Feed, cement and grain plants still stack bags by hand at the end of the line. They need a palletizing robot arm with a fork gripper that lifts a bag off a roller conveyor and lays it on a pallet, shift after shift, in a dusty hall. It stands on a concrete floor between conveyor and pallets. Bags weigh 50 kg as a rule. A bag must stay held if air or power fails, and a runaway axis must be stopped by the machine itself.

The customer supplies 6 bar air, and a control cabinet stands apart. Other tools must fit the same standard face. This is a middle-priced machine.

The maker is an industrial machine builder with its own machining, sheet-metal, painting and assembly shops. It can call on foundries, forges, moulders, welders, gear makers, heat treaters and the usual component dealers.

| Target | Value |
|---|---|
| Yearly volume | 400 |
| Reach from the swing axis | 2,850 mm |
| Load on the tool face, gripper included | 140 kg |
| Heaviest load in the gripper | 100 kg |
| Swing | 180° either way, at 140°/s |
| Laying height, 1.8 m from the axis | 0.15 to 1.3 m |
| Bag tilt, to suit a leaning stack | 8° either way |
| Bag, at most | 550 x 380 x 180 mm |
| Conveyor rollers | 60 mm, at 90 mm pitch |
| Repeatability | ±0.5 mm |
| Floor area of the foot | 1.0 x 1.25 m |
| Mass with gripper and floor fixing | 1,700 kg |
| Tool face | ISO 9409-1-125-6-M10 |
| End stops | hold a crash at full load, reach and speed |

The designer's answer:

**What the reach costs**

The hard case is a 100 kg load at 2.85 m, swung at 140°/s. That is 2.44 rad/s, so the load feels 2.44² x 2.85 = 17 m/s² outward, more than its own weight. I allow 58 kg for the gripper and 40 kg for the wrist, which puts 198 kg at the end of the arm. Every kilogram I add out there is paid for again in each drive behind it.

I take a lower arm of 1,075 mm and an upper arm of 1,600 mm, on a shoulder 240 mm ahead of the swing axis. With the lower arm 73° forward and the upper arm 15° down, the reach is 240 + 1,028 + 1,545 + 39 = 2,852 mm.

The first question is where the elbow's drive sits. Mounted at the elbow, its motor and reducer weigh about 87 kg and add 87 x 9.81 x 1.075 = 0.92 kN m to the shoulder. The shoulder already carries about 4.5 kN m: 337 kg at the elbow, plus the lower arm's 180 kg at half its length. Its drive gives 4.9, so that layout would need a larger one. I put both drives at the shoulder, facing each other. The right one turns the lower arm. The left one turns a 380 mm crank, which moves the upper arm through a link and a tail of the same length.

A parallelogram weakens as it flattens. At 58° off square the crank's lever is only 380 x cos 58° = 201 mm, so the controller stops the pair there.

Levelling rods could keep the bag flat without a motor, but they hold it level and nothing else, and the brief asks for 8° of tilt. I drive the pitch, which makes five axes. The two wrist motors weigh 19 kg together. At the wrist they would take about all that the elbow drive has left, so they sit behind the elbow and help to balance the arm. A tube and a shaft inside it carry their motion forward.

**Five drives**

The three large motors give 30 N m and the two small ones 8 N m, all up to 4,000 rpm and with spring-applied brakes. I use cycloidal reducers with their own main bearings. The gear train is taken at 85% efficiency.

- Swing: ratio 140, so 140°/s needs 3,260 rpm. Arm and load have about 2,100 kg m² at full reach. The 7,800 N m peak brings them to speed in 2,100 x 2.44 / 7,800 = 0.66 s.
- Shoulder: 30 x 192.4 x 0.85 = 4,900 N m, against about 4,500.
- Elbow: 30 x 156 x 0.85 = 3,980 N m. The 198 kg at 1.6 m ask 3,100, and I estimate 3,700 with the arm's own weight. Here and at the shoulder under a tenth is left, so masses and motor heat over a cycle are to be worked out.
- Pitch: the reducer is rated for 784 N m, and weight asks about 460. A full-speed swing asks an estimated 1,560, against a peak of 1,960.
- Spin: 8 x 48.7 x 0.85 = 330 N m. I estimate under 10 kg m² for bag and gripper, so it reaches 420°/s in about 10 x 7.3 / 330 = 0.2 s.

The long shafts would whirl if left alone. The 17 mm shaft, held only at its ends, has its first critical speed near 750 rpm and must run at 2,870. Two sintered bushes cut it into three spans and raise that to about 6,600. The tube around it gets one rubber-cushioned bearing near the middle. Pitching also turns the spin train, and the controller cancels that.

**Castings and their walls**

Base, turret, lower arm, crank, link and elbow housing are sand castings in ductile iron. At 400 a year patterns make sense, and the hollow shapes come from cores. Draft, open core mouths and bosses that a cutter can reach follow from that. The lower arm is a closed box with 15 mm walls. Even the drive's full 12 kN m peak gives only 15 MPa at its waist, so stiffness sets its size. The right cheek of the turret carries the whole arm, so an inner wall closes it to a box.

Upper arm, wrist housing and yoke are cast in A356 aluminium and tempered to T6, to save mass. The upper arm is a 138 mm tube, 19 mm thick at the root and thinning to 10. The elbow's 10.5 kN m peak gives 56 MPa in the full ring at the root. It is higher where the hatch and the room for hose and lead cut into it. That stress, in a swing crash too, must be worked out against the alloy's yield and fatigue strength, and I want strain gauges there.

Gears are 16MnCr5, hobbed or milled, case-hardened and ground where they fit. The swing's centre gear is turned from hollow bar, which is slow, but I don't expect this volume to pay for a forging die. Sheet parts are laser-cut, and pins and sleeves are turned.

**Stopping a runaway**

A full swing holds 0.5 x 2,100 x 2.44² = 6.3 kJ. An elastic buffer limited to 108 kN would need 2 x 6.3 / 108 = 117 mm of stroke. A mild steel sleeve folds at a steady 108 kN. In 55 mm it would take 5.9 kJ, and the brake an estimated 0.8. The motor's rotor adds 0.5 x 0.009 x 140² x 2.44² = 0.5 kJ through the gears, so with 100 kg in the gripper nothing would be left in hand. The sleeves are therefore 112 mm long and fold 70 mm: 108 x 0.07 = 7.6 kJ, a tenth more than the crash brings, even without the brake. But a runaway motor may still push: 7.8 x 0.07 / 0.35 = 1.6 kJ more, so the sleeves must be longer still. Their trough in the base is 430 mm long, and the foot bolts stand clear of it, 548 mm apart. The turret's dog meets a steel post that slides 53 mm each way, so the arm can still pass 180° in both directions. Smaller folding cups meet the crank and the lower arm's backward travel. The crank brings 2.0 kJ; at some 64 kN a cup would fold 31 of its 40 mm. Its 64 x 0.193 = 12.4 kN m also barely exceed the 10.5 of a motor that still pushes, so the cups must be stronger as well as longer. Two polyurethane buffers catch the lower arm in front. They take 1.6 kJ, but arm and load bring 0.9 and the rotor 0.7, and the fall and the motor's push add to that. They must be taller and stronger, on a lower pad; all these sizes, and the loads on what carries them, are to be worked out. Sleeves and cups are scrap after a crash. Pitch, spin and the angle between crank and lower arm have no hard stop; there I rely on the controller and the brakes. All three need buffered stops, whose loads are to be worked out. The spin turns 270° either way, so its stop must travel along for part of the turn; both stops at the wrist must stay light, as the elbow drive has little left. These stops, the longer sleeves and the larger, stronger cups and buffers must be in the model before release. It has none of them yet: it still has the low buffers and an arm rated for 140 kg.

**Holding the bag**

Each jaw is a comb of eight 12 mm stainless tines at 90 mm pitch, so a tine has 9 mm to the roller on either side. In a swing the load pushes one jaw outward with 1.7 kN at about 0.31 m. With the jaw's own mass I take 590 N m, or 8.1 kN at the 73 mm levers. A 63 mm cylinder pulls with 1.7 kN at 6 bar. Holding directly would take a bore of at least 131 mm, and the bag would drop when the air went. So the cylinder pulls a toggle 2.5° past centre onto a stop, and the shut jaw is locked without air. The valves keep their state without power. A guided cylinder in the middle presses on the bag.

**Seventeen leads through a turning joint**

All leads rise through a 66 mm bore on the swing axis. If a grommet gripped them just above the tube, half a turn would fall on a short length. I hold them in a bracket 265 mm above the turret's deck, which leaves 510 mm upright: 180 / 0.51 = 353°/m, for cable rated at 360. A slack bow in the base shares the twist. Rubber strips and lined clamps guide the wrist's leads through the lower arm. Hose and signal lead run through two steel conduits in the upper arm, clear of the turning tube, then hang in a bow to the gripper.

**Order of building**

The base is bolted and dowelled to its 32 mm floor plate, then takes the swing reducer, centre gear and turret. Crank and lower arm hang between the cheeks while their reducers go in from outside. Elbow housing and link follow, then the upper arm. The wrist is built on the bench with its long shafts and slides in from the front. Some of its neck screws need an angled key. The gripper comes last. Grease ports serve the reducers from outside.

**Check against the brief**

- Volume: suits the chosen processes. Price: not costed, which must be done before release.
- Life: not shown. It is to be worked out for reducers and bearings, and tested for the twisted leads, once the buyer gives the yearly hours.
- Reach: met, 2,852 mm.
- Load on the tool face and in the gripper: the two can't both be had. 100 kg plus 58 makes 158 kg, over the 140 rating: missed. Within the rating the gripper takes 82 kg, so one 50 kg bag is covered. The drive torques above do include 100 kg. To meet both, the arm must be rated for 158 kg before release; the life of its reducers and bearings at that load is to be worked out, and may call for larger ones.
- Swing angle and speed: met, 180° either way at 3,260 of 4,000 rpm.
- Laying height: met. At 1.8 m the tines clear 1.45 m with the jaws opening, and they reach below 0.15 m.
- Tilt: met, 10° either way. With the gripper crosswise and a jaw open, the controller must keep that jaw's cylinder off the upper arm.
- Bag: met, with about 437 mm between the screw heads of the side plates and 215 mm under the press. The side plates are 654 mm long.
- Rollers: met.
- Repeatability: to be tested.
- Floor area: met, 0.9 x 1.1 m. The pull on the four anchors is to be worked out.
- Mass: met by estimate, about 1.5 t.
- Tool face: met, six M10 on 125 mm, with 160 and 80 mm pilots.
- Grip without air or power: met by the toggle. That the arm's brakes hold isn't shown: the shoulder asks 4,500 / 192.4 = 23 N m of its brake, whose rating must be checked.
- End stops: missed. Pitch, spin and the angle between crank and lower arm have none. With 100 kg in the gripper the swing's takes 7.6 kJ against 8.4 if the motor still drives. Cups and front buffers are too small. Folding force and buffers are to be tested.
- Dust: the arm's joints are sealed, the gripper's toggle pins are not and need seals; to be tested.

Two limits remain. The cable twist has only 2% in hand if the bow doesn't help, and the gripper's hose holds the spin to 270° either way.

design.py (build123d, millimetres) builds the pieces and their assembly, and ends with product, the parts list, where each made piece names the folder of its shop programs. Its other words: bodies: what moves as one, the first standing still; joins: how the copies of a body hold; joints: a tree, each at 0 in the pose drawn; stops: copies that meet at the end of a range; loops: pins that close a linkage; couples: gears, screws, belts and cables; followers: pushed along until they touch; cables: drawn only; order: each copy with the way it comes from, and how far; show: about six seconds of the product at work; stands: false if it is held, hung or bolted down; mounted: what a wall, door or bench holds; pushed: stays until it is moved on; yearly: how many are made in a year; spec: the ratings, loads, sizes and flows of such a product; drives: what moves each axis; tools: tool points with their payload; tolerances: datums, sizes and fits that matter, by piece. Part 1 of 6:

FILE: design.py
"""Five-axis palletizing robot, 140 kg and 2850 reach, with a pneumatic fork gripper for bags."""

import math
from collections import defaultdict
from contextlib import contextmanager
from functools import cache
from typing import NamedTuple

from build123d import *


WAYS = {"+X": (1, 0, 0), "-X": (-1, 0, 0), "+Y": (0, 1, 0), "-Y": (0, -1, 0), "+Z": (0, 0, 1), "-Z": (0, 0, -1)}


def facing(way, x=0, y=0, z=0):
    """The plane through a point that looks along an axis; on upright planes the second coordinate is the height."""
    across = {"+X": "+Y", "-X": "-Y", "+Y": "-X"}.get(way, "+X")
    return Plane((x, y, z), WAYS[across], WAYS[way])


def polar(r, angle):
    return r * math.cos(math.radians(angle)), r * math.sin(math.radians(angle))


def ring(d, count, start=0):
    """Places evenly round a circle."""
    return [polar(d / 2, start + 360 * k / count) for k in range(count)]


def groups(d, middles, count, step):
    """Places on a circle, in a row round each of the middle angles."""
    return [polar(d / 2, a + step * (k - (count - 1) / 2)) for a in middles for k in range(count)]


def corners(w, h, x=0, y=0):
    return [(x + i * w / 2, y + j * h / 2) for i, j in ((-1, -1), (1, -1), (1, 1), (-1, 1))]


def moved(plane, x=0, y=0, z=0):
    return Plane(plane.from_local_coords((x, y, z)), plane.x_dir, plane.z_dir)


class Seat(NamedTuple):
    """A machined round recess with a flat floor, and a lead-in at its mouth."""
    at: Plane
    d: float
    depth: float
    lead: float = 0


class Groove(NamedTuple):
    """A groove in a bore, from the plane inward."""
    at: Plane
    d: float
    width: float


class Holes(NamedTuple):
    """Drilled holes: "clear", "blind", "tap" (blind), "tap through", "ream" (blind) or "ream through", with a counterbore (d, depth) if they have one."""
    at: Plane
    spots: list
    d: float
    depth: float
    kind: str = "clear"
    cbore: tuple = ()


class Rings(NamedTuple):
    """A bearing or a seal."""
    bore: float
    d: float
    width: float


class Round(NamedTuple):
    """A turned shape along z from start: its steps outside and inside, each (diameter, up to z), and the chamfer on its edges."""
    start: float
    outside: list
    inside: list = ()
    edge: float = 0.5


class Stop(NamedTuple):
    """Where a link meets the nose of a stop block: x, y from the shoulder line, from above (1) or below (-1), and the link's angle then."""
    x: float
    y: float
    side: int
    angle: float


class Motor(NamedTuple):
    """A servo motor; shoulder and tip count from its flange face."""
    square: float
    corner: float
    flange: float
    length: float
    cap: float
    spigot: float
    pcd: float
    screw: float
    shaft: float
    shoulder: float
    tip: float
    key: float
    end_screw: float


# Axes and links
PLATE_T = 32
SHOULDER_AHEAD, SHOULDER_UP = 240, 720
LOWER_LEN, UPPER_LEN, ARM_RISE, CRANK_LEN, FLANGE_DROP = 1075, 1600, 150, 380, 210
LEAN, DROOP, JAW_OPEN = 43.5, 1.3, 40
J2_BACK, J2_AHEAD, J3_UP, J3_DOWN, J4_TILT, OVERRUN = 55, 100, 10, 102, 10, 1

# Shop standards
DRAFT, LOFT_DRAFT = 1.5, 2
PITCH = {3: 0.5, 4: 0.7, 5: 0.8, 6: 1, 8: 1.25, 10: 1.5, 12: 1.75, 16: 1.5, 20: 2.5}  # M16 is the fine thread of cable glands
CLEAR = {3: 3.4, 4: 4.5, 5: 5.5, 6: 6.6, 8: 9, 10: 11, 12: 13.5, 16: 17.5, 20: 24}
HEAD = {3: 5.5, 4: 7, 5: 8.5, 6: 10, 8: 13, 10: 16, 12: 18, 16: 24, 20: 30}  # ISO 4762
SOCKET = {3: 2.5, 4: 3, 5: 4, 6: 5, 8: 6, 10: 8, 12: 10, 16: 14, 20: 17}
PLAY, TIGHT, PRESS, K5 = 0.04, 0.02, 0.03, 0.01  # a slip fit, a close fit, a ground gear's press fit, and a ball bearing's
KEY_W = {17: 5, 30: 8, 35: 6}  # DIN 6885 keys by shaft; the 35 tube's wall takes a smaller one
KEY_SUNK, KEY_PROUD, KEY_TOP_PLAY = {5: 3, 6: 3.5, 8: 4, 10: 5}, {5: 2, 6: 2.5, 8: 3, 10: 3}, 0.3  # by width: in the shaft and over it
PILOT_H, PILOT_PLAY = 5, 0.16  # the milled pilots between castings
BACKLASH = 0.1
MARK_D, MARK_DEEP = 4, 2  # zero marks: a dimple on each side of a joint; they line up at the axis' zero

# Bought units
MAIN_MOTOR = Motor(175, 52, 20, 238, 38, 114.3, 200, 12, 32, 8, 54, 10, 10)
WRIST_MOTOR = Motor(130, 38, 14, 136, 24, 110, 145, 8, 24, 15, 54, 8, 8)
MAIN_PLUG, POWER_PLUG, SMALL_PLUG = (38, 45, 48, 54), (28, 36, 46, 50), (14, 19, 26, 28)  # thread, body, height and reach of an angled plug
CENTRE_BEARING, ELBOW_BEARING, LINK_BEARING = Rings(90, 115, 13), Rings(65, 100, 27), Rings(30, 55, 17)  # 61818, 33013, 32006
WHEEL_BEARING, TAIL_BEARING, YOKE_BEARING = Rings(50, 90, 20), Rings(30, 47, 9), Rings(50, 72, 12)  # 6210, 61906, 61910
LARGE_BEARING, SMALL_BEARING = Rings(50, 90, 30.2), Rings(30, 62, 23.8)  # 3210, 3206
COVER_BEARING, JAW_BEARING, THRUST_BEARING = Rings(15, 28, 7), Rings(30, 55, 13), Rings(17.1, 30, 4)  # 61902, 6006, AXK1730 with washers
NEEDLE, IDLER_NEEDLE, STEADY_BEARING = Rings(17, 23, 12), Rings(16, 22, 12), Rings(40, 68, 15)  # HK1712, HK1612, 6008
PINION_NEEDLE, IDLER_WASHER, THRUST_SHIM = Rings(25, 32, 12), Rings(16.1, 29, 1), Rings(17.1, 24, 0.5)  # HK2512, AS1629, DIN 988
INPUT_SEAL, PINION_SEAL, TUBE_SEAL, LINK_SEAL = Rings(48, 70, 10), Rings(70, 90, 10), Rings(75, 95, 10), Rings(40, 55, 7)  # DIN 3760
YOKE_SEAL, NECK_SEAL = Rings(50, 62, 5), Rings(35, 80, 10)  # they shut the mitre gears' chamber at the trunnion and round the drive tube
DIAMOND_PRESS = 0.04  # a diamond pin's shank is so much larger than its reamed hole
DIAMOND_PINS = {6: (10, 6), 8: (11, 9), 10: (13, 11)}  # by diameter: the lengths of the pressed shank and of the relieved head

# Floor plate and base
PLATE_W, PLATE_L, ANCHOR_D = 900, 1100, 24
PLATE_EDGE = 1.5  # the flame-cut edge is chamfered
ANCHORS = corners(PLATE_W - 100, PLATE_L - 100)
FOOT_W, FOOT_L, FOOT_T, SOLE_H = 658, 810, 35, 5
FOOT_PADS, FOOT_PAD_W, FOOT_PAD_L = corners(548, 625), 80, 150
FOOT_BOLTS, FOOT_DOWELS = [(x, y + side * 40) for x, y in FOOT_PADS for side in (-1, 1)], FOOT_PADS[::2]
FOOT_EYES = [(side * x, y) for side in (-1, 1) for x, y in ((188, -370), (302, 216))]  # M20 threads for DIN 580 eyebolts, with room for their 72 rings to turn
PLATE_EYES = corners(PLATE_W - 100, 600)
BASE_R, BASE_TOP, BASE_WALL, BASE_SHELF = 300, 258, 18, 35
BOX_W, BOX_END, BOX_TOP = 230, 400, 215
REAR_BOX_W = 324
SWING_SEAT = facing("+Z", z=170)
PANEL = facing("+Y", y=BOX_END + 4, z=122)
PANEL_W, PANEL_H, PANEL_T = 300, 160, 5
PANEL_BOLTS = corners(PANEL_W - 18, PANEL_H - 18)
BASE_CLAMP, CLAMP_BOLTS = facing("-Z", y=225, z=SWING_SEAT.origin.Z - BASE_SHELF), [(-42, 0), (42, 0)]
STOP_PAD, STOP_PAD_W, STOP_PAD_L = facing("+Z", y=349, z=247), 472, 82
STOP_L, STOP_W, STOP_T, STOP_SLIDE, STOP_BUFFER_T = 84, 40, 40, 53, 8  # the stop slides between two buffers, so that the turret passes 180 either way
CRUSH_D, CRUSH_BORE, CRUSH_LEN = 32, 25, 112  # folds 70
TROUGH_L, TROUGH_R = STOP_L + 2 * (STOP_SLIDE + STOP_BUFFER_T + CRUSH_LEN), 7
RELIEF_L, RELIEF_W = STOP_W + 2 * TROUGH_R, 16  # the trough widens at its ends, so that the sleeves stand on flat walls
TROUGH_RELIEFS = [moved(STOP_PAD, side * (TROUGH_L - RELIEF_W) / 2).rotated((0, 0, 90)) for side in (1, -1)]
POST_L, POST_W, POST_H, KEEPER_T = 40, 28, 76, 10
KEEPER_BOLTS = [(side * x, y) for side in (-1, 1) for x in (20, 60, 100, 140, 180) for y in (-30.5, 30.5)]

# Swing drive
SWING_CASE_D, SWING_SPIGOT_D, SWING_CARRIER_D, SWING_FLANGE_T, SWING_SPIGOT_H = 440, 370, 360, 50, 30
SWING_CASE_BOLTS = ring(410, 16, 11.25)
MODULE, SWING_PINION_Z, CENTRE_Z, CENTRE_SMALL_Z, SWING_CRANK_Z, SWING_PINS = 2, 31, 129, 60, 42, 48
SWING_MOTOR_ANGLE, PEDESTAL_R = 114, 112
SWING_MOTOR = facing("+Z", *polar(MODULE * (SWING_PINION_Z + CENTRE_Z) / 2, SWING_MOTOR_ANGLE), 480)
# Class 12.9 at 55 kN on hardened washers, all round but for the pinion, and outside the O-ring: the face stays shut to 56 kN m, against 25 at the drives' peak
TURRET_PCD, SWING_O_RING_D = 334, 305
TURRET_BOLTS, TURRET_DOWEL = groups(TURRET_PCD, [SWING_MOTOR_ANGLE + 180], 18, 18), [polar(TURRET_PCD / 2, SWING_MOTOR_ANGLE + 180)]
# Grease goes in under the pinion's seal, passes gears and reducer, and leaves from the reducer's floor by a pipe through the base
SWING_INLET_ANGLE, DRAIN_UP, DRAIN_D, DRAIN_LEN = 150, 12, 16, 80
SWING_INLET = Plane(moved(SWING_MOTOR, *polar(114, SWING_INLET_ANGLE), -30).origin, (0, 0, 1), (*polar(1, SWING_INLET_ANGLE), 0))
CARRIER_TOP, CENTRE_FOOT, CENTRE_H = 275, 238, 95
TUBE_BORE, TUBE_LEN, TUBE_BOLTS = 66, 222, ring(94, 4, 45)
PINION_ROOM_D, PINION_FLOOR = 78, SWING_MOTOR.offset(-189)

# Turret
RIM_R, RIM_BOTTOM, RIM_TOP, DECK = 303, 265, 300, 350
CHEEK_IN, CHEEK_OUT, CHEEK_R, CHEEK_BORE, TURRET_WALL, SILL = 180, 280, 198, 330, 22, 478
TURRET_ROWS = [(292, 262, -280, 215, 228, 205), (330, 270, -326, 205, 175, 185), (370, 274, -362, 192, 122, 165), (420, 276, -388, 175, 88, 145),
               (470, 277, -398, 135, 70, 120), (580, 277, -400, 5, 55, 70), (720, 277, -400, -80, 50, 45)]  # height, half width, front, rear, their corners
CHEEKS = {side: facing(way, side * CHEEK_OUT, -SHOULDER_AHEAD, SHOULDER_UP) for side, way in ((1, "+X"), (-1, "-X"))}
V_RING_TRACK = 188  # each cheek's inner side is faced to this radius, for the lip of its V-ring
DOG_HALF, DOG_END, DOG_LEDGE, DOG_LEDGE_HALF = 30, 405, 331, 150  # the dog that meets the swing stop, and the ledge that spreads its root along the rim
LEAD_HOLE_Y, LEAD_HOLE_Z, LEAD_HOLE_D = -180, 492, 52
# The right cheek carries the whole arm, so an inner wall closes it to a box; two windows hold its core, and the leads pass the larger one
CHEEK_WINDOW, CHEEK_WINDOW_W, CHEEK_WINDOW_H, CHEEK_WINDOW_R = facing("-X", -CHEEK_IN, LEAD_HOLE_Y, 462), 170, 126, 55
CORE_WINDOW, CORE_WINDOW_D = facing("-X", -CHEEK_IN, 20, 440), 80
# The pad slopes as the lower arm's front does, which meets both buffers flat just past the end of its range
BUFFER_D, BUFFER_H, BUFFER_SLOPE = 70, 40, 20
BUFFER_PAD = facing("+Z", y=-350, z=490).rotated((BUFFER_SLOPE, 0, 0))
BUFFER_SPOTS = [(-42, 0), (42, 0)]
BLOCK_X, BLOCK_Z, BLOCK_NOSE_HALF = 202, 698, 15
BLOCK_PADS = {1: facing("-Y", BLOCK_X, -SHOULDER_AHEAD - 208, BLOCK_Z),  # for the crank's stop
              -1: facing("+Y", -BLOCK_X, 228 - SHOULDER_AHEAD, BLOCK_Z)}  # for the lower arm's rear stop
BLOCK_HALF, BLOCK_BOLTS = 66, [(0, -24), (0, 24)]
BLOCK_DOWELS, BLOCK_DOWEL_D, BLOCK_DOWEL_DEEP = [(0, -48), (0, 48)], 16, 26  # hardened dowels take the blow, 51 kN each while a cup folds
CUP_D, CUP_BORE, CUP_LEN, CUP_FLOOR, CUP_BUFFER_T = 26, 21, 43, 3, 5
NOSE_X = BLOCK_X - 64
CRANK_STOPS = [Stop(NOSE_X, -193, 1, J3_DOWN + OVERRUN), Stop(NOSE_X, -193, -1, -J3_UP - OVERRUN)]
REAR_STOP = Stop(-NOSE_X, 238, 1, -J2_BACK - OVERRUN)

# Shoulder drives
FLANGE_T, FLANGE_SPIGOT, FLANGE_BOSS, FLANGE_BOSS_R = 20, 8, 8, 122
FLANGE_BOLTS = groups(356, [90, 270], 7, 25)
CARRIER_BOLTS = groups(210, [0, 90, 180, 270], 5, 11)
GREASE_ANGLES, GREASE_WAY_Z, GREASE_WAY_END, GREASE_WELL_D, PLUG_LEN = (58, 238), 9, 79, 170, 8
GREASE_WELL_DEEP, CARRIER_SPIGOT_H = 6, 4  # the well is also the pilot that centres the reducer on its motor
GREASE_SPOTS = [polar(150, a) for a in GREASE_ANGLES]
HUB_FACE, REDUCER_D, REDUCER_SPIGOT_D, REDUCER_GRIP = 160, 325, 280, 65
HUB_BOLTS = ring(302, 16, 11.25)
SHOULDER_PINS, INPUT_TIP = 52, 158
J2_STAGE, J3_STAGE = (1.5, 20, 74), (2, 18, 54)  # module and teeth of the first stages: ratios 192.4 and 156; the wheels' tips run 1.5 and 1 clear of the case

# Lower arm, crank and link
LOWER_ROWS = [(-40, 150, -122, 125, 24), (60, 152, -150, 132, 24), (200, 157, -170, 85, 24), (280, 164, -176, 55, 24), (360, 162, -182, 32, 24),
              (480, 142, -188, 13, 24), (580, 133, -187, 11, 24), (700, 146, -169, 19, 24), (830, 177, -136, 44, 24),
              (950, 193, -104, 66, 22), (LOWER_LEN, 196, -80, 80, 20)]  # along, half width, front, rear, corner
LOWER_WALL, LOWER_HUB_R, LOWER_HUB_IN, NOTCH_X, NOTCH_R = 15, 180, 85, 52, 258
EAR_IN, EAR_OUT, EAR_R, CROTCH = 104, 200, 86, 864
CROTCH_WINDOW, WINDOW_W, WINDOW_L, WINDOW_R = facing("+Z", y=-35, z=CROTCH - 60), 120, 84, 35  # the harness leaves by the crotch
MOUTH_Z, _, MOUTH_FRONT, MOUTH_REAR, _ = LOWER_ROWS[0]  # the harness enters by the arm's open end
MOUTH_WALLS = {"Front": (MOUTH_FRONT, -113.5, -12), "Rear": (MOUTH_REAR, 115, -5)}  # a wall's outer and inner face there, and the lean of the inner one
MOUTH_STRIP_T, MOUTH_STRIP_H, MOUTH_STRIP_NOSE, MOUTH_STRIP_XS = 4, 20, 6, (-80, 0, 30)
BUNDLE_D, BUNDLE_STAND = 42, 38
ARM_CLAMPS = [facing("-Y", 0, -12, z) for z in (380, 740)]  # bosses for the harness inside the rear wall
ELBOW_BEARING_X, CAP_D, CAP_BOLTS = 150, 160, ring(146, 4, LEAN)
LINK_X, LINK_HALF, EYE_R, EYE_HALF, FORK_GAP, FORK_OUT, FORK_IN, FORK_R = 95, 23, 45, 26, 28, 48, 63, 50
LINK_OUTLINE = [(-38, 18), (32, 135), (32, 895), (-36, LOWER_LEN - 20), (38, LOWER_LEN + 18), (122, 900), (122, 125), (36, -22)]

# Elbow housing and upper arm: y from the elbow pin, z from the arm's axis
ELBOW_HUB_HALF, ELBOW_HUB_R, GEAR_CASE_X, GEAR_CASE_Z, GEAR_CASE_DRAFT = 100, 76, 136, 72, 2
ARM_JOINT, ARM_FLANGE_R, ARM_FLANGE_T, ARM_FLANGE_FLAT, ARM_PILOT = -25, 120, 28, 105, 170
ARM_BOLTS = groups(216, [0, 180], 5, 25)
ARM_DOWEL = [polar(108, 90)]
TUBE_R, ARM_WALL, HUMP_H = 69, 10, 116
ROOT_WALL, ROOT_START, ROOT_END = 19, -70, -330  # the wall thickens inward where the arm is bent most
LEAD_ROOM, LEAD_ROOM_R = facing("+Y", z=-16), 44  # there a scoop lets hose and lead down to their conduits
MOTOR_WALL, WRIST_MOTOR_ANGLE = 165, 15
PINION_Z, WHEEL_Z, WHEEL_SHOULDER, CHAMBER_FRONT, CHAMBER_BACK = 32, 38, 95, 100, 152
WRIST_MOTOR_X, WRIST_MOTOR_Z = polar(MODULE * (PINION_Z + WHEEL_Z) / 2, WRIST_MOTOR_ANGLE)
STEADY_Y, STEADY_LAND, CUSHION_D = -700, 92.4, 95  # a cushioned bearing keeps the drive tube from whirling
CONDUIT_D, CONDUIT_BORE, CONDUIT_X, CONDUIT_Z, CONDUIT_START, CONDUIT_LEN = 12, 10.4, 12, -54.5, -158, 1080  # two tubes keep hose and lead off the drive tube
CLIP_SEAT, CLIP_SPOTS, CLIP_T = facing("+Z", z=-61.7), [(0, -168), (0, -1228)], 0.8  # under the hatches
ARM_PADS = (-300, -425, -965)
ARM_BOSSES = [(x, y) for x in (-34, 34) for y in ARM_PADS]
SWELL_ROWS = [(-1372, 82, 30, 72, 38, 74), (-1318, HUMP_H - 2, 44, 77, 38, 74), (-1145, HUMP_H - 2, 44, 71, 34, 72), (-1065, 88, 36, 60, 30, 66), (-985, 62, 24, 52, 26, 60)]  # y, top and its half width, half width and half height of the flanks, bottom
REAR_HATCH, FRONT_HATCH = facing("+Z", y=-135, z=86), facing("+Z", y=-1260, z=HUMP_H)
HATCH_W, HATCH_L, HATCH_T = 70, 110, 2
HATCH_BOLTS = corners(HATCH_W - 14, HATCH_L - 14)

# Wrist, from the point where its axes cross
NECK_R, NECK_END, NECK_FLANGE_R, NECK_FLANGE_T, NECK_PILOT = 57, 215, 90, 23, 120
NECK_BOLTS = groups(150, [0, 120, 240], 5, 13)
NECK_DOWEL = [polar(75, 180)]
BARREL_R, BARREL_END, PITCH_FLANGE_X, PITCH_FLANGE_R, PITCH_FLANGE_T, PITCH_PILOT = 55, 78, 76, 81, 17, 100
PITCH_CARRIER_BOLTS = groups(136, [162], 12, 14.5)
PITCH_DOWEL = [polar(68, 40)]  # the pilot centres the reducer, and a diamond pin clocks it
YOKE_RING_IN, YOKE_RING_OUT, YOKE_RING_R, PITCH_SPIGOT_D, PITCH_CASE_D, PITCH_CASE_T = 82, 114, 108, 164, 200, 29
PITCH_CASE_BOLTS, PITCH_COVER_BOLTS, PITCH_COVER_R, PITCH_COVER_T = ring(183, 12, 15), ring(156, 8, 30), 86, 18
GEARBOX_IN, GEARBOX_FLOOR, GEARBOX_OUT, GEARBOX_HALF, GEARBOX_TOP, GEAR_COVER_T = 80, 89, 107, 56, 62, 11
TRUNNION_D, TRUNNION_PRESS = 53, 0.1  # H6/v6, which stays tight in the warm yoke
YOKE_SEAT, YOKE_SEAL_DEEP = YOKE_BEARING.width, YOKE_BEARING.width + 1 + YOKE_SEAL.width  # the bearing stands next to the yoke's wall, and the seal behind it
BUTTRESS_TOE, BUTTRESS_TOP, BUTTRESS_R = (42, -102), -70, PITCH_FLANGE_R + 4  # it ties the yoke's ring to the floor, under the pitch flange
DROP_Z = 26  # teeth of the three spur gears beside the pitch joint
DROP = 2 * MODULE * DROP_Z
GEAR_COVER_BOLTS = [(side * x, z) for x, z in ((34, 50), (47, -DROP / 2), (40, -128)) for side in (1, -1)]
GEAR_COVER_PLUG = [(0, 28)]
GEAR_COVER_DOWEL = [(-45, -85)]  # the idler's pin centres the cover, and a diamond pin clocks it
YOKE_BOTTOM, YOKE_R, SPIN_CASE_D, SPIN_CASE_T, SPIN_SPIGOT_D, SPIN_CARRIER_D = 150, 108, 206, 34, 168, 146
SPIN_CASE_BOLTS, SPIN_CARRIER_BOLTS = groups(188, [80, 280], 6, 24), ring(100, 12, 15)
LARGE_MITRE, SMALL_MITRE = (4, 20, 8), (3, 16, 10)
LARGE_HUB_END, SMALL_HUB_END, LARGE_SHIM, SMALL_SHIM = 80, 55, 0.5, 0.2
DRIVE_TUBE_D, DRIVE_TUBE_BORE, DRIVE_SHAFT_D, PITCH_RATIO, SPIN_RATIO = 35, 22, 17, 120, 41
TOOL_FLANGE_D, TOOL_FLANGE_T = 160, 24
TOOL_BOLTS, TOOL_DOWEL, TOOL_RECESS = ring(125, 6), [polar(62.5, 90)], 80  # ISO 9409-1-125-6-M10, with its 160 h8 and 80 H7 pilots

# Gripper: z from the tool flange; a jaw's sizes from its shaft, as it hangs when shut
ADAPTER_W, ADAPTER_T, ADAPTER_RECESS = 315, 28, 3
BEAM_W, BEAM_H, BEAM_LEN, BEAM_Y, SLOT_W, SLOT_LIP = 45, 90, 786, 138.5, 10, 5
BEAM_UNDER = -ADAPTER_T - BEAM_H
BEAM_OUT = BEAM_Y + BEAM_W / 2
JAW_X, JAW_DROP, JAW_SHAFT_D, SWING_ARM_T, SWING_ARM_Y = 164, 36, 30, 20, 169
BLOCK_W, BLOCK_FOOT, BLOCK_FOOT_T, BLOCK_PITCH = 72, 116, 12, 96  # the foot butts on the cross plate, which shares its side load
CROSS_X, CROSS_W, CROSS_T = 252, 60, 15
LEVER_LEN, TRUNNION_UP, CYLINDER_D, CYLINDER_LEN, BRACKET_T = 73, 50, 72, 152, 5
# Each cylinder pulls the knee of a toggle past centre, onto a stop, so that a shut jaw is locked with or without air. 100 kg swung at full speed and reach
# asks 590 N m of a jaw, its own mass counted: 8.1 kN in the toggle, 200 MPa in the shaft, 4.9 kN on each bearing and 295 N m on each key and clamping set
TOGGLE_PIVOT, TOGGLE_LEN, TOGGLE_PAST, TOGGLE_R, TOGGLE_LINK_T = (-80, 107), 56, 2.5, 13, 10
TOGGLE_PIN_D, TOGGLE_BUSH_D, CLEVIS_W, SIDE_PLAY = 12, 14, 29, 0.25
BAR_X, BAR_Z, BAR_W, BAR_H, BAR_LEN, STUD_Y = 76, -268, 30, 50, 670, 275
TINES, TINE_PITCH, TINE_D, TINE_BEND, TINE_FLOOR, TINE_TIP = 8, 90, 12, 25, -408, -135
TINE_YS = [TINE_PITCH * (k - (TINES - 1) / 2) for k in range(TINES)]
TINE_TOP = BAR_Z + BAR_H / 2 + 14
SIDE_TOP, SIDE_BOTTOM, SIDE_T, SCALLOP = -203, -356, 2, 34
PRESS_W, PRESS_D, PRESS_MOUNT_H, PRESS_LEN, PRESS_STROKE = 96, 48, 82, 170, 100


# Features

def turned(profile, at=Plane.XY, mode=Mode.ADD):
    """Revolves (radius, height) corners about the plane's axis; a third number rounds that corner."""
    revolve(outline(profile, Plane(at.origin, at.x_dir, -at.y_dir)), Axis(at.origin, at.z_dir), mode=mode)


def outline(points, at=Plane.XY):
    """A sketch through corners; a third number rounds that corner."""
    with BuildSketch(at) as sketch:
        with BuildLine():
            Polyline([p[:2] for p in points], close=True)
        make_face()
        for p in points:
            if len(p) > 2:
                fillet(sketch.vertices().sort_by_distance((*p[:2], 0))[0], p[2])
    return sketch.sketch


def prism(points, at, height, taper=0, mode=Mode.ADD):
    """Extrudes an outline along the plane's axis."""
    face = outline(points, at).face()
    way = at.z_dir * math.copysign(1, height)
    extrude(face if face.normal_at().dot(way) > 0 else -face, abs(height), dir=way, taper=taper, mode=mode)


def block(at, w, h, height, r=0, taper=0, mode=Mode.ADD):
    """A rectangle, with rounded corners if r is given, extruded from the plane."""
    prism([(*p, r) if r else p for p in corners(w, h)], at, height, taper, mode)


def rod(at, d, z0, z1, bore=0, mode=Mode.ADD):
    turned([(bore / 2, z0), (d / 2, z0), (d / 2, z1), (bore / 2, z1)], at, mode)


def eased(rows, count):
    """Rows at even steps, on curves that pass through the given ones without overshoot."""
    rates = [[(v - u) / (b[0] - a[0]) for u, v in zip(a, b)] for a, b in zip(rows, rows[1:])]
    slopes = [rates[0], *([2 * p * q / (p + q) if p * q > 0 else 0 for p, q in zip(a, b)] for a, b in zip(rates, rates[1:])), rates[-1]]
    for i in range(count):
        s = rows[0][0] + (rows[-1][0] - rows[0][0]) * i / (count - 1)
        k = max(j for j in range(len(rates)) if rows[j][0] <= s + 1e-9)
        h = rows[k + 1][0] - rows[k][0]
        t = (s - rows[k][0]) / h
        yield [(1 + 2 * t) * (1 - t) ** 2 * a + t * (1 - t) ** 2 * h * p + t * t * (3 - 2 * t) * b + t * t * (t - 1) * h * q
               for a, b, p, q in zip(rows[k], rows[k + 1], slopes[k], slopes[k + 1])]


def flowing(rows, count, wall=0):
    """Lofts along z through rows (z, half width, front, rear, front and rear corner); front and rear fall away from the parting at x = 0."""
    sections = []
    for z, half, front, rear, *radii in eased(rows, count):
        half, front, rear, r0, r1 = half - wall, front + wall, rear - wall, max(radii[0] - wall, 8), max(radii[-1] - wall, 8)
        fall = half * math.tan(math.radians(LOFT_DRAFT))
        sections.append(outline(both([(0, front), (half, front + fall, r0), (half, rear - fall, r1), (0, rear)]), Plane.XY.offset(z)).face())
    loft(sections)


def both(half):
    """An outline from its right half, which starts and ends on the middle line."""
    return half + [(-p[0], *p[1:]) for p in half[-2:0:-1]]


def stepped(start, steps, edge):
    """(radius, z) corners along a row of steps; a positive edge chamfers outside corners, a negative one the mouths of a bore."""
    points = []
    for k, (d, end) in enumerate(steps):
        before, after = (d and (not 0 <= j < len(steps) or edge > 0 and d - steps[j][0] > 3 * edge) for j in (k - 1, k + 1))
        points += [(d / 2 - edge, start), (d / 2, start + abs(edge))] if before else [(d / 2, start)]
        points += [(d / 2, end - abs(edge)), (d / 2 - edge, end)] if after else [(d / 2, end)]
        start = end
    return points


def round_sides(shape):
    """The outside and the inside of a turned shape, each with z rising."""
    return stepped(shape.start, shape.outside, shape.edge), stepped(shape.start, shape.inside or [(0, shape.outside[-1][1])], -shape.edge)


def lathe_body(shape, at=Plane.XY):
    outside, inside = round_sides(shape) if isinstance(shape, Round) else shape
    turned(outside + inside[::-1], at)


def tip_d(module, teeth):
    return module * (teeth + 2)


def half_tooth(module, teeth, r):
    """Half the angle, in radians, that an involute tooth of 20 degrees takes at radius r."""
    pitch, involute = module * teeth / 2, lambda a: math.tan(a) - a
    base = pitch * math.cos(math.radians(20))
    return (math.pi * module / 2 - BACKLASH) / (2 * pitch) + involute(math.radians(20)) - involute(math.acos(min(base / r, 1)))


def spur_teeth(module, teeth, z0, z1):
    """Cuts the gaps of a spur gear; a tooth stands on +x."""
    root, tip = module * (teeth / 2 - 1.25), module * (teeth / 2 + 1.1)
    radii = [root + (tip - root) * k / 5 for k in range(6)]
    flanks = [[polar(r, way * math.degrees(math.pi / teeth - half_tooth(module, teeth, r))) for r in radii] for way in (-1, 1)]
    with BuildSketch(Plane.XY.offset(z0)) as gap:
        with BuildLine():
            for flank in flanks:
                Spline(flank)
            Line(flanks[0][0], flanks[1][0])
            Polyline(flanks[0][-1], (tip + 1, 0), flanks[1][-1])
        make_face()
    cutter = extrude(gap.sketch, z1 - z0, dir=(0, 0, 1), mode=Mode.PRIVATE)
    with PolarLocations(0, teeth, 180 / teeth):
        add(cutter, mode=Mode.SUBTRACT)


def keyway(bore, width, z0, z1):
    """A hub's keyway, on +x."""
    reach = bore / 2 + KEY_PROUD[width] + KEY_TOP_PLAY
    block(facing("+Z", reach / 2, 0, z0), reach, width, z1 - z0, mode=Mode.SUBTRACT)


def key(shaft, width, z0, z1, mode=Mode.ADD):
    """A round-ended key on +x of a shaft, or its seat."""
    sunk, proud = KEY_SUNK[round(width)], KEY_PROUD[round(width)]
    with BuildSketch(facing("+X", shaft / 2 - sunk, 0, (z0 + z1) / 2)) as plan:
        SlotOverall(z1 - z0, width, rotation=90)
    extrude(plan.sketch, sunk + proud, mode=mode)


def hexagon(at, flats, height, mode=Mode.ADD):
    prism(ring(flats / math.cos(math.radians(30)), 6), at, height, mode=mode)


def drill_point(d):
    return d / 2 / math.tan(math.radians(59))


def drilled_depth(holes):
    """How deep the drill goes with its full diameter."""
    return holes.depth + {"tap": 3 * PITCH.get(holes.d, 0), "ream": 2}.get(holes.kind, 0)


def cut_profile(cut):
    """What a machined feature takes away, as (radius, height) corners."""
    r = cut.d / 2
    if isinstance(cut, Groove):
        return [(0, 0), (r, 0), (r, -cut.width), (0, -cut.width)]
    if isinstance(cut, Seat):
        return [(0, 0), (r + cut.lead, 0), *([(r, -cut.lead)] if cut.lead else []), (r, -cut.depth), (0, -cut.depth)]
    mouth = [(cut.cbore[0] / 2, 0), (cut.cbore[0] / 2, -cut.cbore[1]), (r, -cut.cbore[1])] if cut.cbore else [(r, 0)]
    if cut.kind == "blind":
        return [(0, 0), *mouth, (r, -cut.depth), (0, -cut.depth - drill_point(cut.d))]
    if cut.kind in ("tap", "ream"):
        core, deep = r - (PITCH[cut.d] if cut.kind == "tap" else 0.08) / 2, drilled_depth(cut)
        return [(0, 0), *mouth, (r, -cut.depth), (core, -cut.depth), (core, -deep), (0, -deep - drill_point(2 * core))]
    return [(0, 0), *mouth, (r, -cut.depth), (0, -cut.depth)]


def machine(*cuts):
    """Takes seats, grooves and holes out of the piece that is being built."""
    for cut in cuts:
        with BuildPart() as tool:
            turned(cut_profile(cut))
        add([moved(cut.at, *p).location * tool.part for p in getattr(cut, "spots", [(0, 0)])], mode=Mode.SUBTRACT)


def diamond_seat(d, at, x, y):
    """The hole for a diamond pin's head; its flat floor keeps the pin from walking out."""
    return Seat(moved(at, x, y), d, DIAMOND_PINS[d][1] + 1)


def zero_mark(at):
    return Holes(at, [(0, 0)], MARK_D, MARK_DEEP, "blind")


def cast(skin, cores):
    """A casting: its outer shape less its cores."""
    add(skin)
    for core in cores:
        add(core, mode=Mode.SUBTRACT)


# Castings

@cache
def base_skin():
    with BuildPart() as skin:
        sole = facing("+Z", z=SOLE_H)
        block(sole, FOOT_W, FOOT_L, FOOT_T - SOLE_H, 50, DRAFT)
        for x, y in FOOT_PADS:
            block(moved(sole, x, y), FOOT_PAD_W, FOOT_PAD_L, -SOLE_H, 30, 10)
        turned([(0, SOLE_H), (BASE_R, SOLE_H), (BASE_R - 6, BASE_TOP, 5), (0, BASE_TOP)])
        for side, width in ((-1, BOX_W + 10), (1, REAR_BOX_W)):
            block(moved(sole, 0, side * BOX_END / 2), width, BOX_END, BOX_TOP - SOLE_H, 16, DRAFT)
        fillet(skin.edges().filter_by(lambda e: abs(e.center().Z - BOX_TOP) < 0.01 and math.hypot(e.center().X, e.center().Y) > BASE_R + 5), 5)
        prism([(-PANEL_W / 2 - 10, -105), (PANEL_W / 2 + 10, -105), (PANEL_W / 2 + 4, PANEL_H / 2, 6), (-PANEL_W / 2 - 4, PANEL_H / 2, 6)], PANEL, -25)
        rise = STOP_PAD.origin.Z - SOLE_H
        spread = 2 * rise * math.tan(math.radians(DRAFT))
        block(STOP_PAD.offset(-rise), STOP_PAD_W + spread, STOP_PAD_L + spread, rise, 16, DRAFT)
        for x, y in FOOT_BOLTS:
            turned([(0, -4), (28, -4), (22, 3), (0, 3)], facing("+Z", x, y, FOOT_T))
        seat = SWING_SEAT.origin.Z
        turned([(0, seat), (226, seat), (232, seat - 6), (BASE_R - BASE_WALL - 8, seat - 6, 10), (BASE_R - BASE_WALL - 3, BASE_TOP), (0, BASE_TOP)], mode=Mode.SUBTRACT)
    return skin.part


@cache
def base_cores():
    with BuildPart() as core:
        roof, bore = SWING_SEAT.origin.Z - BASE_SHELF, SWING_SPIGOT_D / 2 - 3
        turned([(0, -40), (BASE_R - BASE_WALL - 3, -40), (BASE_R - BASE_WALL, SOLE_H), (BASE_R - BASE_WALL - 4, roof, 15), (bore, roof), (bore - 1, roof + 70), (0, roof + 70)])
        block(PANEL.offset(50), PANEL_W - 40, PANEL_H - 20, -150, 12)
        block(facing("+Z", y=STOP_PAD.origin.Y, z=FOOT_T + 5), STOP_PAD_W - 2 * BASE_WALL, STOP_PAD_L - 2 * BASE_WALL, 140, 12)  # the swing stop's stand is hollow
        block(facing("+Y", y=-BOX_END + 24, z=85), BOX_W - 64, 80, 2 * BOX_END - 50, 12)
        block(facing("+Y", y=-BOX_END + 22, z=122), BOX_W - 54, PANEL_H - 20, 74, 12)
    return [core.part]


FOOT_TOP = facing("+Z", z=FOOT_T + 3)
BASE_CUTS = [Seat(SWING_SEAT, SWING_SPIGOT_D, BASE_SHELF + 1, 1), Holes(SWING_SEAT, SWING_CASE_BOLTS, 12, 24, "tap"), Holes(FOOT_TOP, FOOT_BOLTS, CLEAR[20], FOOT_T + 3),
             zero_mark(facing("+X", BASE_R - 5.5, 0, BASE_TOP - 12)), Holes(PANEL, PANEL_BOLTS, 6, 13, "tap"), Holes(BASE_CLAMP, CLAMP_BOLTS, 6, 12, "tap"), Holes(STOP_PAD, KEEPER_BOLTS, 10, 23, "tap"),
             Holes(facing("-X", -BASE_R, 0, SWING_SEAT.origin.Z + DRAIN_UP), [(0, 0)], DRAIN_D + 2, 30),
             Holes(FOOT_TOP.offset(-3), FOOT_DOWELS, 12, FOOT_T, "ream through"), Holes(FOOT_TOP.offset(-3), FOOT_EYES, 20, FOOT_T - SOLE_H, "tap through")]


def make_base():
    with BuildPart() as base:
        cast(base_skin(), base_cores())
        block(STOP_PAD, TROUGH_L, STOP_W, -STOP_T, TROUGH_R, mode=Mode.SUBTRACT)
        for relief in TROUGH_RELIEFS:
            block(relief, RELIEF_L, RELIEF_W, -STOP_T, TROUGH_R, mode=Mode.SUBTRACT)
        machine(*BASE_CUTS)
    return base.part


SHOULDER_LINE = facing("+X", 0, -SHOULDER_AHEAD, SHOULDER_UP)


@cache
def turret_skin():
    with BuildPart() as skin:
        flowing(TURRET_ROWS, 18)
        turned([(0, RIM_BOTTOM), (RIM_R, RIM_BOTTOM, 3), (RIM_R, RIM_TOP, 5), (RIM_R - 20, RIM_TOP + 12, 12), (RIM_R - 26, DECK - 8, 12), (CHEEK_IN - 10, DECK + 6), (0, DECK + 6)])
        turned([(0, -CHEEK_OUT), (CHEEK_R, -CHEEK_OUT), (CHEEK_R + 9, 0), (CHEEK_R, CHEEK_OUT), (0, CHEEK_OUT)], SHOULDER_LINE)
        under = RIM_BOTTOM + 1
        ledge = [(0, [(-280, under + 1), (-DOG_LEDGE, under + 1), (-DOG_LEDGE, under + 22), (-280, RIM_TOP)]),
                 (DOG_LEDGE_HALF, [(-240, under + 5), (-260, under + 5), (-260, under + 12), (-240, under + 16)])]
        for way in (1, -1):
            loft([outline(points, facing("+X", way * x)).face() for x, points in ledge], ruled=True)
            prism([(-280, under), (-DOG_END, under, 4), (-DOG_END, under + 18, 6), (-DOG_LEDGE, under + 29), (-280, RIM_TOP + 8)], facing("+X"), way * DOG_HALF, DRAFT)
        for pad in BLOCK_PADS.values():
            prism([(-27, -BLOCK_HALF - 3), (21, -BLOCK_HALF - 1), (21, BLOCK_HALF + 1), (-27, BLOCK_HALF + 3)], pad, -44)
    return skin.part


@cache
def turret_bosses():
    """What stands in the trough: the swing motor's pedestal with its grease boss, and the buffers' pad."""
    with BuildPart() as bosses:
        turned([(0, 0), (PEDESTAL_R, 0), (PEDESTAL_R, -26), (66, -60, 20), (66, -116, 10), (80, -134), (0, -134)], SWING_MOTOR)
        rod(SWING_INLET, 24, -50, 0)
        front, rear = (moved(BUFFER_PAD, 0, y).origin for y in (-38, 42))
        prism([(front.Y, front.Z), (rear.Y, rear.Z), (rear.Y, 470, 8), (-368, 405), (front.Y, 455)], facing("+X", -85), 170)
    return bosses.part


@cache
def turret_cores():
    with BuildPart() as inner_wall:
        block(CHEEK_WINDOW, 800, 300, TURRET_WALL)
        block(CHEEK_WINDOW, CHEEK_WINDOW_W, CHEEK_WINDOW_H, TURRET_WALL, CHEEK_WINDOW_R, DRAFT, Mode.SUBTRACT)
        turned([(0, 0), (CORE_WINDOW_D / 2, 0), (CORE_WINDOW_D / 2 - 1, TURRET_WALL), (0, TURRET_WALL)], CORE_WINDOW, Mode.SUBTRACT)
    with BuildPart() as trough:
        flowing([(DECK + 8, 272, -345, 196, 140, 172), *TURRET_ROWS[3:-1]], 10, TURRET_WALL)
        rod(SHOULDER_LINE, 2 * CHEEK_R + 6, -CHEEK_OUT, CHEEK_OUT, mode=Mode.SUBTRACT)
        add(inner_wall.part, mode=Mode.SUBTRACT)
        prism([(-CHEEK_IN, SILL, 35), (CHEEK_IN, SILL, 35), (CHEEK_IN, 960), (0, 966), (-CHEEK_IN, 960)], facing("-Y", y=-60), 420)
        prism([(-CHEEK_IN, DECK, 5), (CHEEK_IN, DECK, 5), (CHEEK_IN, 960), (0, 966), (-CHEEK_IN, 960)], facing("-Y", y=330), 430)
        turned([(0, DECK), (CHEEK_IN - 5, DECK), (CHEEK_IN - 2, DECK + 12), (0, DECK + 12)])
    with BuildPart() as under:
        turned([(0, RIM_BOTTOM - 50), (RIM_R + 30, RIM_BOTTOM - 50), (RIM_R + 30, RIM_BOTTOM), (262, RIM_BOTTOM), (254, 322, 15), (197, 326, 15), (194, RIM_BOTTOM),
                (177, RIM_BOTTOM), (177, CARRIER_TOP - 3), (139, CARRIER_TOP - 3), (137, 320, 4), (38, 320), (38, DECK), (0, DECK)])
        wall = moved(facing("+Z", z=330).rotated((0, 0, SWING_MOTOR_ANGLE)), 198)  # the grease chamber's wall swells round the pinion
        block(wall, 36, 96, RIM_BOTTOM - wall.origin.Z, 12, DRAFT, Mode.SUBTRACT)
        rod(SWING_MOTOR, PINION_ROOM_D, PINION_FLOOR.origin.Z - SWING_MOTOR.origin.Z, 20)
    return [trough.part, under.part]

TURRET_UNDER, TURRET_DECK = facing("-Z", z=RIM_BOTTOM), facing("+Z", z=DECK)
CENTRE_SEAT = facing("-Z", z=CENTRE_FOOT + CENTRE_H - CENTRE_BEARING.width)
DECK_SEAL, DECK_CLAMP = CENTRE_SEAT.offset(-CENTRE_BEARING.width - 1), facing("+Z", -20, -95, DECK)
DECK_BOLTS = [(-50, 0), (50, 0)]  # for the harness bracket, which stands aside of the crank's fork
DECK_VENT, FLOAT = polar(112, 200), 0.3  # the grease chamber's vent, and the room behind a bearing that floats
BOLT_FACE = TURRET_DECK.offset(-2)
BOLT_WELLS = Holes(facing("+Z", z=SWING_MOTOR.origin.Z), TURRET_BOLTS, 22, SWING_MOTOR.origin.Z - BOLT_FACE.origin.Z)  # spot faces; two pass through the pedestal's flange
SIDE_THREADS = {8: corners(54, 58, -33, -280) + [(90, -325), (130, -325)], 5: [(62, -270), (76, -270)]}  # for the user's brackets and a lead clip
TURRET_EYES = [Holes(facing("+Z", 0, -SHOULDER_AHEAD, SHOULDER_UP + CHEEK_R + 2), [(-225, 0), (225, 0)], 12, 21, "tap"),
               Holes(TURRET_DECK, [(110, 198)], 12, 30, "tap through")]  # for DIN 580 eyebolts
TURRET_MARKS = [zero_mark(facing("+X", RIM_R, 0, RIM_BOTTOM + 10)), zero_mark(facing("-Y", -CHEEK_IN - 8, -SHOULDER_AHEAD - CHEEK_R - 3.5, SHOULDER_UP)),
                zero_mark(facing("+Z", CHEEK_IN + 8, -SHOULDER_AHEAD, SHOULDER_UP + CHEEK_R + 3.5))]
TURRET_CUTS = [Seat(TURRET_UNDER, SWING_CARRIER_D, CARRIER_TOP - RIM_BOTTOM, 1), Seat(CENTRE_SEAT, CENTRE_BEARING.d, CENTRE_BEARING.width + FLOAT, 1),
               Seat(CENTRE_SEAT.offset(-CENTRE_BEARING.width - FLOAT), 108, 1 - FLOAT), Holes(TURRET_DECK, [DECK_VENT], 10, 30, "tap through"),
               Holes(SWING_INLET, [(0, 0)], 10, 10, "tap"), Holes(SWING_INLET, [(0, 0)], 8, 78), Holes(facing("-Z", z=CARRIER_TOP), [(x, -y) for x, y in TURRET_DOWEL], 10, DIAMOND_PINS[10][0], "ream"),
               Seat(DECK_SEAL, TUBE_SEAL.d, TUBE_SEAL.width, 1), Seat(DECK_SEAL.offset(-TUBE_SEAL.width), 82, 8),
               Seat(SWING_MOTOR, MAIN_MOTOR.spigot, 8, 1), Seat(SWING_MOTOR.offset(-8), PINION_SEAL.d, 14, 1), Seat(PINION_FLOOR, PINION_NEEDLE.d - PRESS, PINION_NEEDLE.width, 0.5),
               *(Seat(cheek, CHEEK_BORE, 12, 1) for cheek in CHEEKS.values()),
               *(Holes(cheek, FLANGE_BOLTS, 12, 26, "tap") for cheek in CHEEKS.values()),
               *(Holes(cheek, [(side * y, z) for y, z in spots], d, 40, "tap through") for side, cheek in CHEEKS.items() for d, spots in SIDE_THREADS.items()),
               *(Holes(pad, BLOCK_DOWELS, BLOCK_DOWEL_D - PRESS, BLOCK_DOWEL_DEEP, "ream") for pad in BLOCK_PADS.values()), *TURRET_EYES, *TURRET_MARKS,
               *(Holes(facing(way, side * CHEEK_OUT, LEAD_HOLE_Y, LEAD_HOLE_Z), [(0, 0)], LEAD_HOLE_D, 30) for side, way in ((1, "+X"), (-1, "-X"))),
               Holes(BOLT_FACE, TURRET_BOLTS, CLEAR[12], BOLT_FACE.origin.Z - CARRIER_TOP), Holes(SWING_MOTOR, ring(MAIN_MOTOR.pcd, 4, 45), 12, 42, "tap through"),
               Holes(BUFFER_PAD, BUFFER_SPOTS, 10, 19, "tap"), *(Holes(pad, BLOCK_BOLTS, 12, 23, "tap") for pad in BLOCK_PADS.values()), Holes(DECK_CLAMP, DECK_BOLTS, 6, 13, "tap")]


def make_turret():
    with BuildPart() as turret:
        trough, under = turret_cores()
        cast(turret_skin(), [trough])
        add(turret_bosses())
        add(under, mode=Mode.SUBTRACT)
        add(cheek_cores(), mode=Mode.SUBTRACT)
        machine(BOLT_WELLS, *TURRET_CUTS)
    return turret.part


@cache
def cheek_cores():
    """The room for a reducer in each cheek, behind the flange's short seat."""
    with BuildPart() as core:
        r = CHEEK_BORE / 2
        turned([(0, 40), (r - 5, 40), (r - 3, -10), (r + 1, -14), (r + 2, CHEEK_IN - CHEEK_OUT), (0, CHEEK_IN - CHEEK_OUT)])
    return [cheek.location * core.part for cheek in CHEEKS.values()]


FLANGE_FACE, MOTOR_FACE = Plane.XY.offset(FLANGE_T), Plane.XY.offset(FLANGE_T + FLANGE_BOSS)
FLANGE_INSIDE = facing("-Z", z=-FLANGE_SPIGOT)
GREASE_WAYS = [Plane((*polar(CHEEK_R, a), GREASE_WAY_Z), (0, 0, 1), (*polar(1, a), 0)) for a in GREASE_ANGLES]  # from the ports to a well inside the O-ring
REDUCER_FLANGE_CUTS = [Seat(MOTOR_FACE, MAIN_MOTOR.spigot, 8, 1), Seat(MOTOR_FACE.offset(-8), INPUT_SEAL.d, 14, 1), Seat(FLANGE_INSIDE, GREASE_WELL_D, GREASE_WELL_DEEP, 0.5),
                       *(cut for way in GREASE_WAYS for cut in (Holes(way, [(0, 0)], 12, 12.5, "tap"), Holes(way, [(0, 0)], 10.25, CHEEK_R + 3 - GREASE_WAY_END, "blind"))),
                       Holes(FLANGE_INSIDE, [polar(GREASE_WAY_END, -a) for a in GREASE_ANGLES], 5, FLANGE_SPIGOT + GREASE_WAY_Z, "blind"),
                       Holes(FLANGE_FACE, FLANGE_BOLTS, CLEAR[12], FLANGE_T, cbore=(20, 7)), Holes(MOTOR_FACE, CARRIER_BOLTS, CLEAR[12], FLANGE_T + FLANGE_BOSS + FLANGE_SPIGOT),
                       Holes(MOTOR_FACE, ring(MAIN_MOTOR.pcd, 4, 45), 12, 23, "tap"), Holes(FLANGE_FACE, GREASE_SPOTS, 10, PLUG_LEN + 2.5, "tap"),
                       Holes(FLANGE_FACE, groups(364, [0, 180], 3, 7), 6, 10, "tap")]


@cache
def reducer_flange_skin():
    with BuildPart() as skin:
        spigot, top = (CHEEK_BORE - PILOT_PLAY) / 2, FLANGE_T + FLANGE_BOSS
        turned([(28, -FLANGE_SPIGOT), (spigot - 1, -FLANGE_SPIGOT), (spigot, 1 - FLANGE_SPIGOT), (spigot, 0), (CHEEK_R, 0), (CHEEK_R - 1, FLANGE_T, 4),
                (FLANGE_BOSS_R + 5, FLANGE_T, 4), (FLANGE_BOSS_R, top), (29, top), (27, 0)])
    return skin.part


def make_reducer_flange():
    with BuildPart() as flange:
        add(reducer_flange_skin())
        machine(*REDUCER_FLANGE_CUTS)
    return flange.part


def hub_cuts(face):
    """Where a shoulder reducer's case bolts on: the pilot, whose wall the O-ring seals on, and the threads."""
    return [Seat(face, REDUCER_SPIGOT_D, 12, 1), Holes(face, HUB_BOLTS, 12, 28, "tap")]


def hub_dish(face):
    turned([(0, 0), (REDUCER_SPIGOT_D / 2 - 3, 0), (REDUCER_SPIGOT_D / 2 - 3.5, -9), (REDUCER_SPIGOT_D / 2 - 8, -9.5), (REDUCER_SPIGOT_D / 2 - 9, -17, 3), (0, -24)], face, Mode.SUBTRACT)


def stop_plane(stop, x):
    """The plane across a link in which a stop's lug is drawn, as it stands when its buffer meets the block."""
    return facing("+X", x).rotated((-stop.angle, 0, 0))


def lug_face(stop):
    """The height of the cup's seat in that plane."""
    return BLOCK_Z - SHOULDER_UP + stop.side * (BLOCK_NOSE_HALF + CUP_BUFFER_T + CUP_LEN)


def cup_thread(stop):
    at = stop_plane(stop, stop.x)
    return Holes(Plane(moved(at, stop.y, lug_face(stop)).origin, at.z_dir, at.y_dir * -stop.side), [(0, 0)], 6, 12, "tap")


def notch(grow=0):
    """The lower arm's left side stands back round the crank's hub and its stop."""
    turned([(0, NOTCH_X - grow), (NOTCH_R + grow - 8, NOTCH_X - grow, 30 + grow), (NOTCH_R + grow + 8, 220), (0, 220)], facing("+X"), Mode.SUBTRACT)


def fork_slot(grow=0, mode=Mode.ADD):
    """The gap between the lower arm's ears; it is deeper at the rear, where the tail comes in."""
    half = EAR_IN + grow
    prism([(-half, -grow, 75 + grow), (half, -grow, 75 + grow), (half, 350), (0, 354), (-half, 350)], facing("-Y", z=CROTCH).rotated((-30, 0, 0)).offset(-220), 440, mode=mode)


LOWER_HUB, LOWER_OUTLET = facing("-X", -HUB_FACE), facing("+X", -LOWER_HUB_IN, 0, -100)
LUG = moved(LOWER_HUB.offset(-40).rotated((LEAN, 0, 0)), 168, 22)  # transport lug
EARS = {side: facing(way, side * EAR_OUT, 0, LOWER_LEN) for side, way in ((1, "+X"), (-1, "-X"))}


@cache
def lower_arm_skin():
    with BuildPart() as skin:
        flowing(LOWER_ROWS, 24)
        notch()
        depth = HUB_FACE - LOWER_HUB_IN
        turned([(0, 0), (LOWER_HUB_R - 1, 0), (LOWER_HUB_R + 1, -depth, 14), (0, -depth)], LOWER_HUB)
        prism([(0, -40), (176, 20), (158, 250), (0, 250)], LOWER_HUB.offset(-6), 20 - depth)
        block(LUG, 56, 44, -62, 10)
        seat, tip = lug_face(REAR_STOP), REAR_STOP.y + CUP_D / 2 + 3
        prism([(150, seat), (tip, seat, 3), (tip, seat + 70), (150, seat + 70)], stop_plane(REAR_STOP, 8 - HUB_FACE), 34)  # carries the rear stop's cup
        hub_dish(LOWER_HUB)
        turned([(0, -EAR_OUT), (EAR_R - 2, -EAR_OUT), (EAR_R + 3, 0), (EAR_R - 2, EAR_OUT), (0, EAR_OUT)], facing("+X", z=LOWER_LEN))
    return skin.part


@cache
def lower_arm_cores():
    with BuildPart() as room:
        flowing([(-70, *LOWER_ROWS[0][1:]), *LOWER_ROWS[1:-1], (975, 194, -99, 69, 22)], 22, LOWER_WALL)
        notch(LOWER_WALL)
        rod(LOWER_HUB, 2 * LOWER_HUB_R - 12, 10, -46, mode=Mode.SUBTRACT)
        fork_slot(LOWER_WALL, Mode.SUBTRACT)
        for seat in ARM_CLAMPS:
            turned([(0, 0), (12, 0), (16, -50), (0, -50)], seat, Mode.SUBTRACT)
        block(CROTCH_WINDOW, WINDOW_W, WINDOW_L, 130, WINDOW_R)
        fork_slot()
    return [room.part]


ARM_CLAMP_GRIP = 30
ARM_CLAMP_BOLTS = [Holes(facing("+Y", 0, seat.origin.Y + ARM_CLAMP_GRIP + 14, seat.origin.Z), [(0, 0)], CLEAR[8], ARM_CLAMP_GRIP + 14, cbore=(15, 14)) for seat in ARM_CLAMPS]
LUG_EYE = Holes(Plane(moved(LUG, 28, 0, -31).origin, LUG.z_dir, LUG.x_dir), [(0, 0)], 12, 21, "tap")  # for a DIN 580 eyebolt; a sling goes through the ears
LOWER_ARM_CUTS = [*ARM_CLAMP_BOLTS, LUG_EYE, cup_thread(REAR_STOP), zero_mark(facing("-Y", 10 - HUB_FACE, -LOWER_HUB_R)), Holes(EARS[-1], [(0, -175), (55, -175)], 8, 32, "tap through"),
                  *hub_cuts(LOWER_HUB), Holes(LOWER_OUTLET, [(0, 0)], 10, 11, "tap"), Holes(LOWER_OUTLET, [(0, 0)], 7, 59), *(cut for side, ear in EARS.items() for cut in (
    Seat(ear, ELBOW_BEARING.d, EAR_OUT - ELBOW_BEARING_X, 1), Seat(ear.offset(ELBOW_BEARING_X - EAR_OUT), TUBE_SEAL.d, 14),
    Holes(ear, [(side * x, y) for x, y in CAP_BOLTS], 5, 10, "tap")))]


@cache
def ear_cores():
    with BuildPart() as core:
        turned([(0, 40), (42, 40), (44, EAR_IN - EAR_OUT), (0, EAR_IN - EAR_OUT)])
    return [ear.location * core.part for ear in EARS.values()]


def make_lower_arm():
    with BuildPart() as arm:
        cast(lower_arm_skin(), lower_arm_cores() + ear_cores())
        machine(*LOWER_ARM_CUTS)
    return arm.part


FORK = facing("+X", LINK_X + FORK_OUT, CRANK_LEN)
FORK_FLOOR = FORK_OUT + FORK_GAP
FORK_RELIEF, FORK_BOSS_D, FORK_BOSS_H = 2, 37, 5  # the raw cheek stands back from the faced seat
FORK_CUTS = [Seat(FORK, LINK_SEAL.bore, FORK_FLOOR, 1), Seat(FORK.offset(-FORK_FLOOR), LINK_BEARING.bore, 13), Holes(FORK.offset(-FORK_FLOOR - 13), [(0, 0)], 12, 22, "tap through")]


def link_fork():
    """The two ears that hold an eye of the link, on the crank and on the elbow's tail."""
    middle = FORK.offset(-10)
    ear = [(-115, -FORK_R, 18), (FORK_R, -FORK_R, 46), (FORK_R, FORK_R, 46), (-115, FORK_R, 18)]
    prism(ear, middle, 10, 20)
    prism(ear, middle, 10 - FORK_OUT - FORK_IN, DRAFT)


@cache
def fork_core():
    """The gap between the ears. It leaves a boss on the inner one, which is faced through the outer bore as the seat of the link's collar."""
    with BuildPart() as core:
        cheek = FORK.offset(-FORK_FLOOR - FORK_RELIEF)
        block(moved(cheek, 5), 180, 190, 2 * FORK_GAP + FORK_RELIEF, 10)
        turned([(0, 0), (FORK_BOSS_D / 2 + 1, 0), (FORK_BOSS_D / 2, FORK_BOSS_H), (0, FORK_BOSS_H)], cheek, Mode.SUBTRACT)
    return core.part


CRANK_HUB, CRANK_OUTLET = facing("+X", HUB_FACE), facing("-X", HUB_FACE - 42)
CRANK_PARTING = FORK.origin.X - 10
CRANK_WEB_OUT, CRANK_WEB_IN, CRANK_BLEND_R = 8, 30, 70  # the web, either side of the parting; it reaches in toward the link's plane and blends into the fork
LUG_SPREAD, LUG_STOCK, LUG_RUNOUT = 42, 2, 6  # the stop lugs run out along the hub over this angle; their seats are milled
CRANK_CUTS = [*hub_cuts(CRANK_HUB), *FORK_CUTS, *map(cup_thread, CRANK_STOPS), Holes(CRANK_OUTLET, [(0, 0)], 10, 19, "tap through"), zero_mark(facing("+Z", HUB_FACE - 8, 0, 171.5))]


@cache
def crank_skin():
    with BuildPart() as skin:
        turned([(0, 0), (171, 0), (172, CRANK_PARTING - HUB_FACE), (171, -46, 8), (125, -46, 10), (112, -40, 10), (0, -42)], CRANK_HUB)
        middle, inside, end = facing("+X", CRANK_PARTING), CRANK_PARTING - CRANK_WEB_IN, CRANK_LEN - 95
        web = [(60, -150, 10), (end, -44), (end, 44), (60, 150, 10), (150, 50, 40), (150, -50, 40)]
        prism(web, middle, CRANK_WEB_OUT, 5)
        with BuildPart(mode=Mode.PRIVATE) as inner_side:
            prism(web, middle, -CRANK_WEB_IN - CRANK_BLEND_R / 2, 5)
            prism([(0, 0), (inside, 0), (inside, end - 1, CRANK_BLEND_R), (0, end - 1)], facing("+Z", z=-160), 320, mode=Mode.SUBTRACT)
        add(inner_side.part)
        link_fork()
        for stop in CRANK_STOPS:
            seat, tip = lug_face(stop), stop.y - CUP_D / 2 - 3
            raw, heel = seat - stop.side * LUG_STOCK, math.degrees(math.atan2(seat, stop.y)) - stop.side * LUG_SPREAD
            for height in (20, -15):
                prism([(-130, raw), (tip, raw, 3), (tip + 10, seat + stop.side * 24, 12), polar(160, heel)], stop_plane(stop, CRANK_PARTING), height, 3)
        hub_dish(CRANK_HUB)
    return skin.part


def make_crank():
    with BuildPart() as crank:
        cast(crank_skin(), [fork_core()])
        for stop in CRANK_STOPS:
            block(moved(stop_plane(stop, HUB_FACE), stop.y - 5, lug_face(stop) - stop.side * 7), 50, 14, -43, LUG_RUNOUT, mode=Mode.SUBTRACT)
        machine(*CRANK_CUTS)
    return crank.part


EYES = [facing(way, side * EYE_HALF, 0, z) for side, way in ((1, "+X"), (-1, "-X")) for z in (0, LOWER_LEN)]
LINK_CUTS = [Seat(eye, LINK_BEARING.d - TIGHT, LINK_SEAL.width + LINK_BEARING.width, 1) for eye in EYES] + [Seat(eye.offset(2 - EYE_HALF), 49, 5) for eye in EYES[:2]]
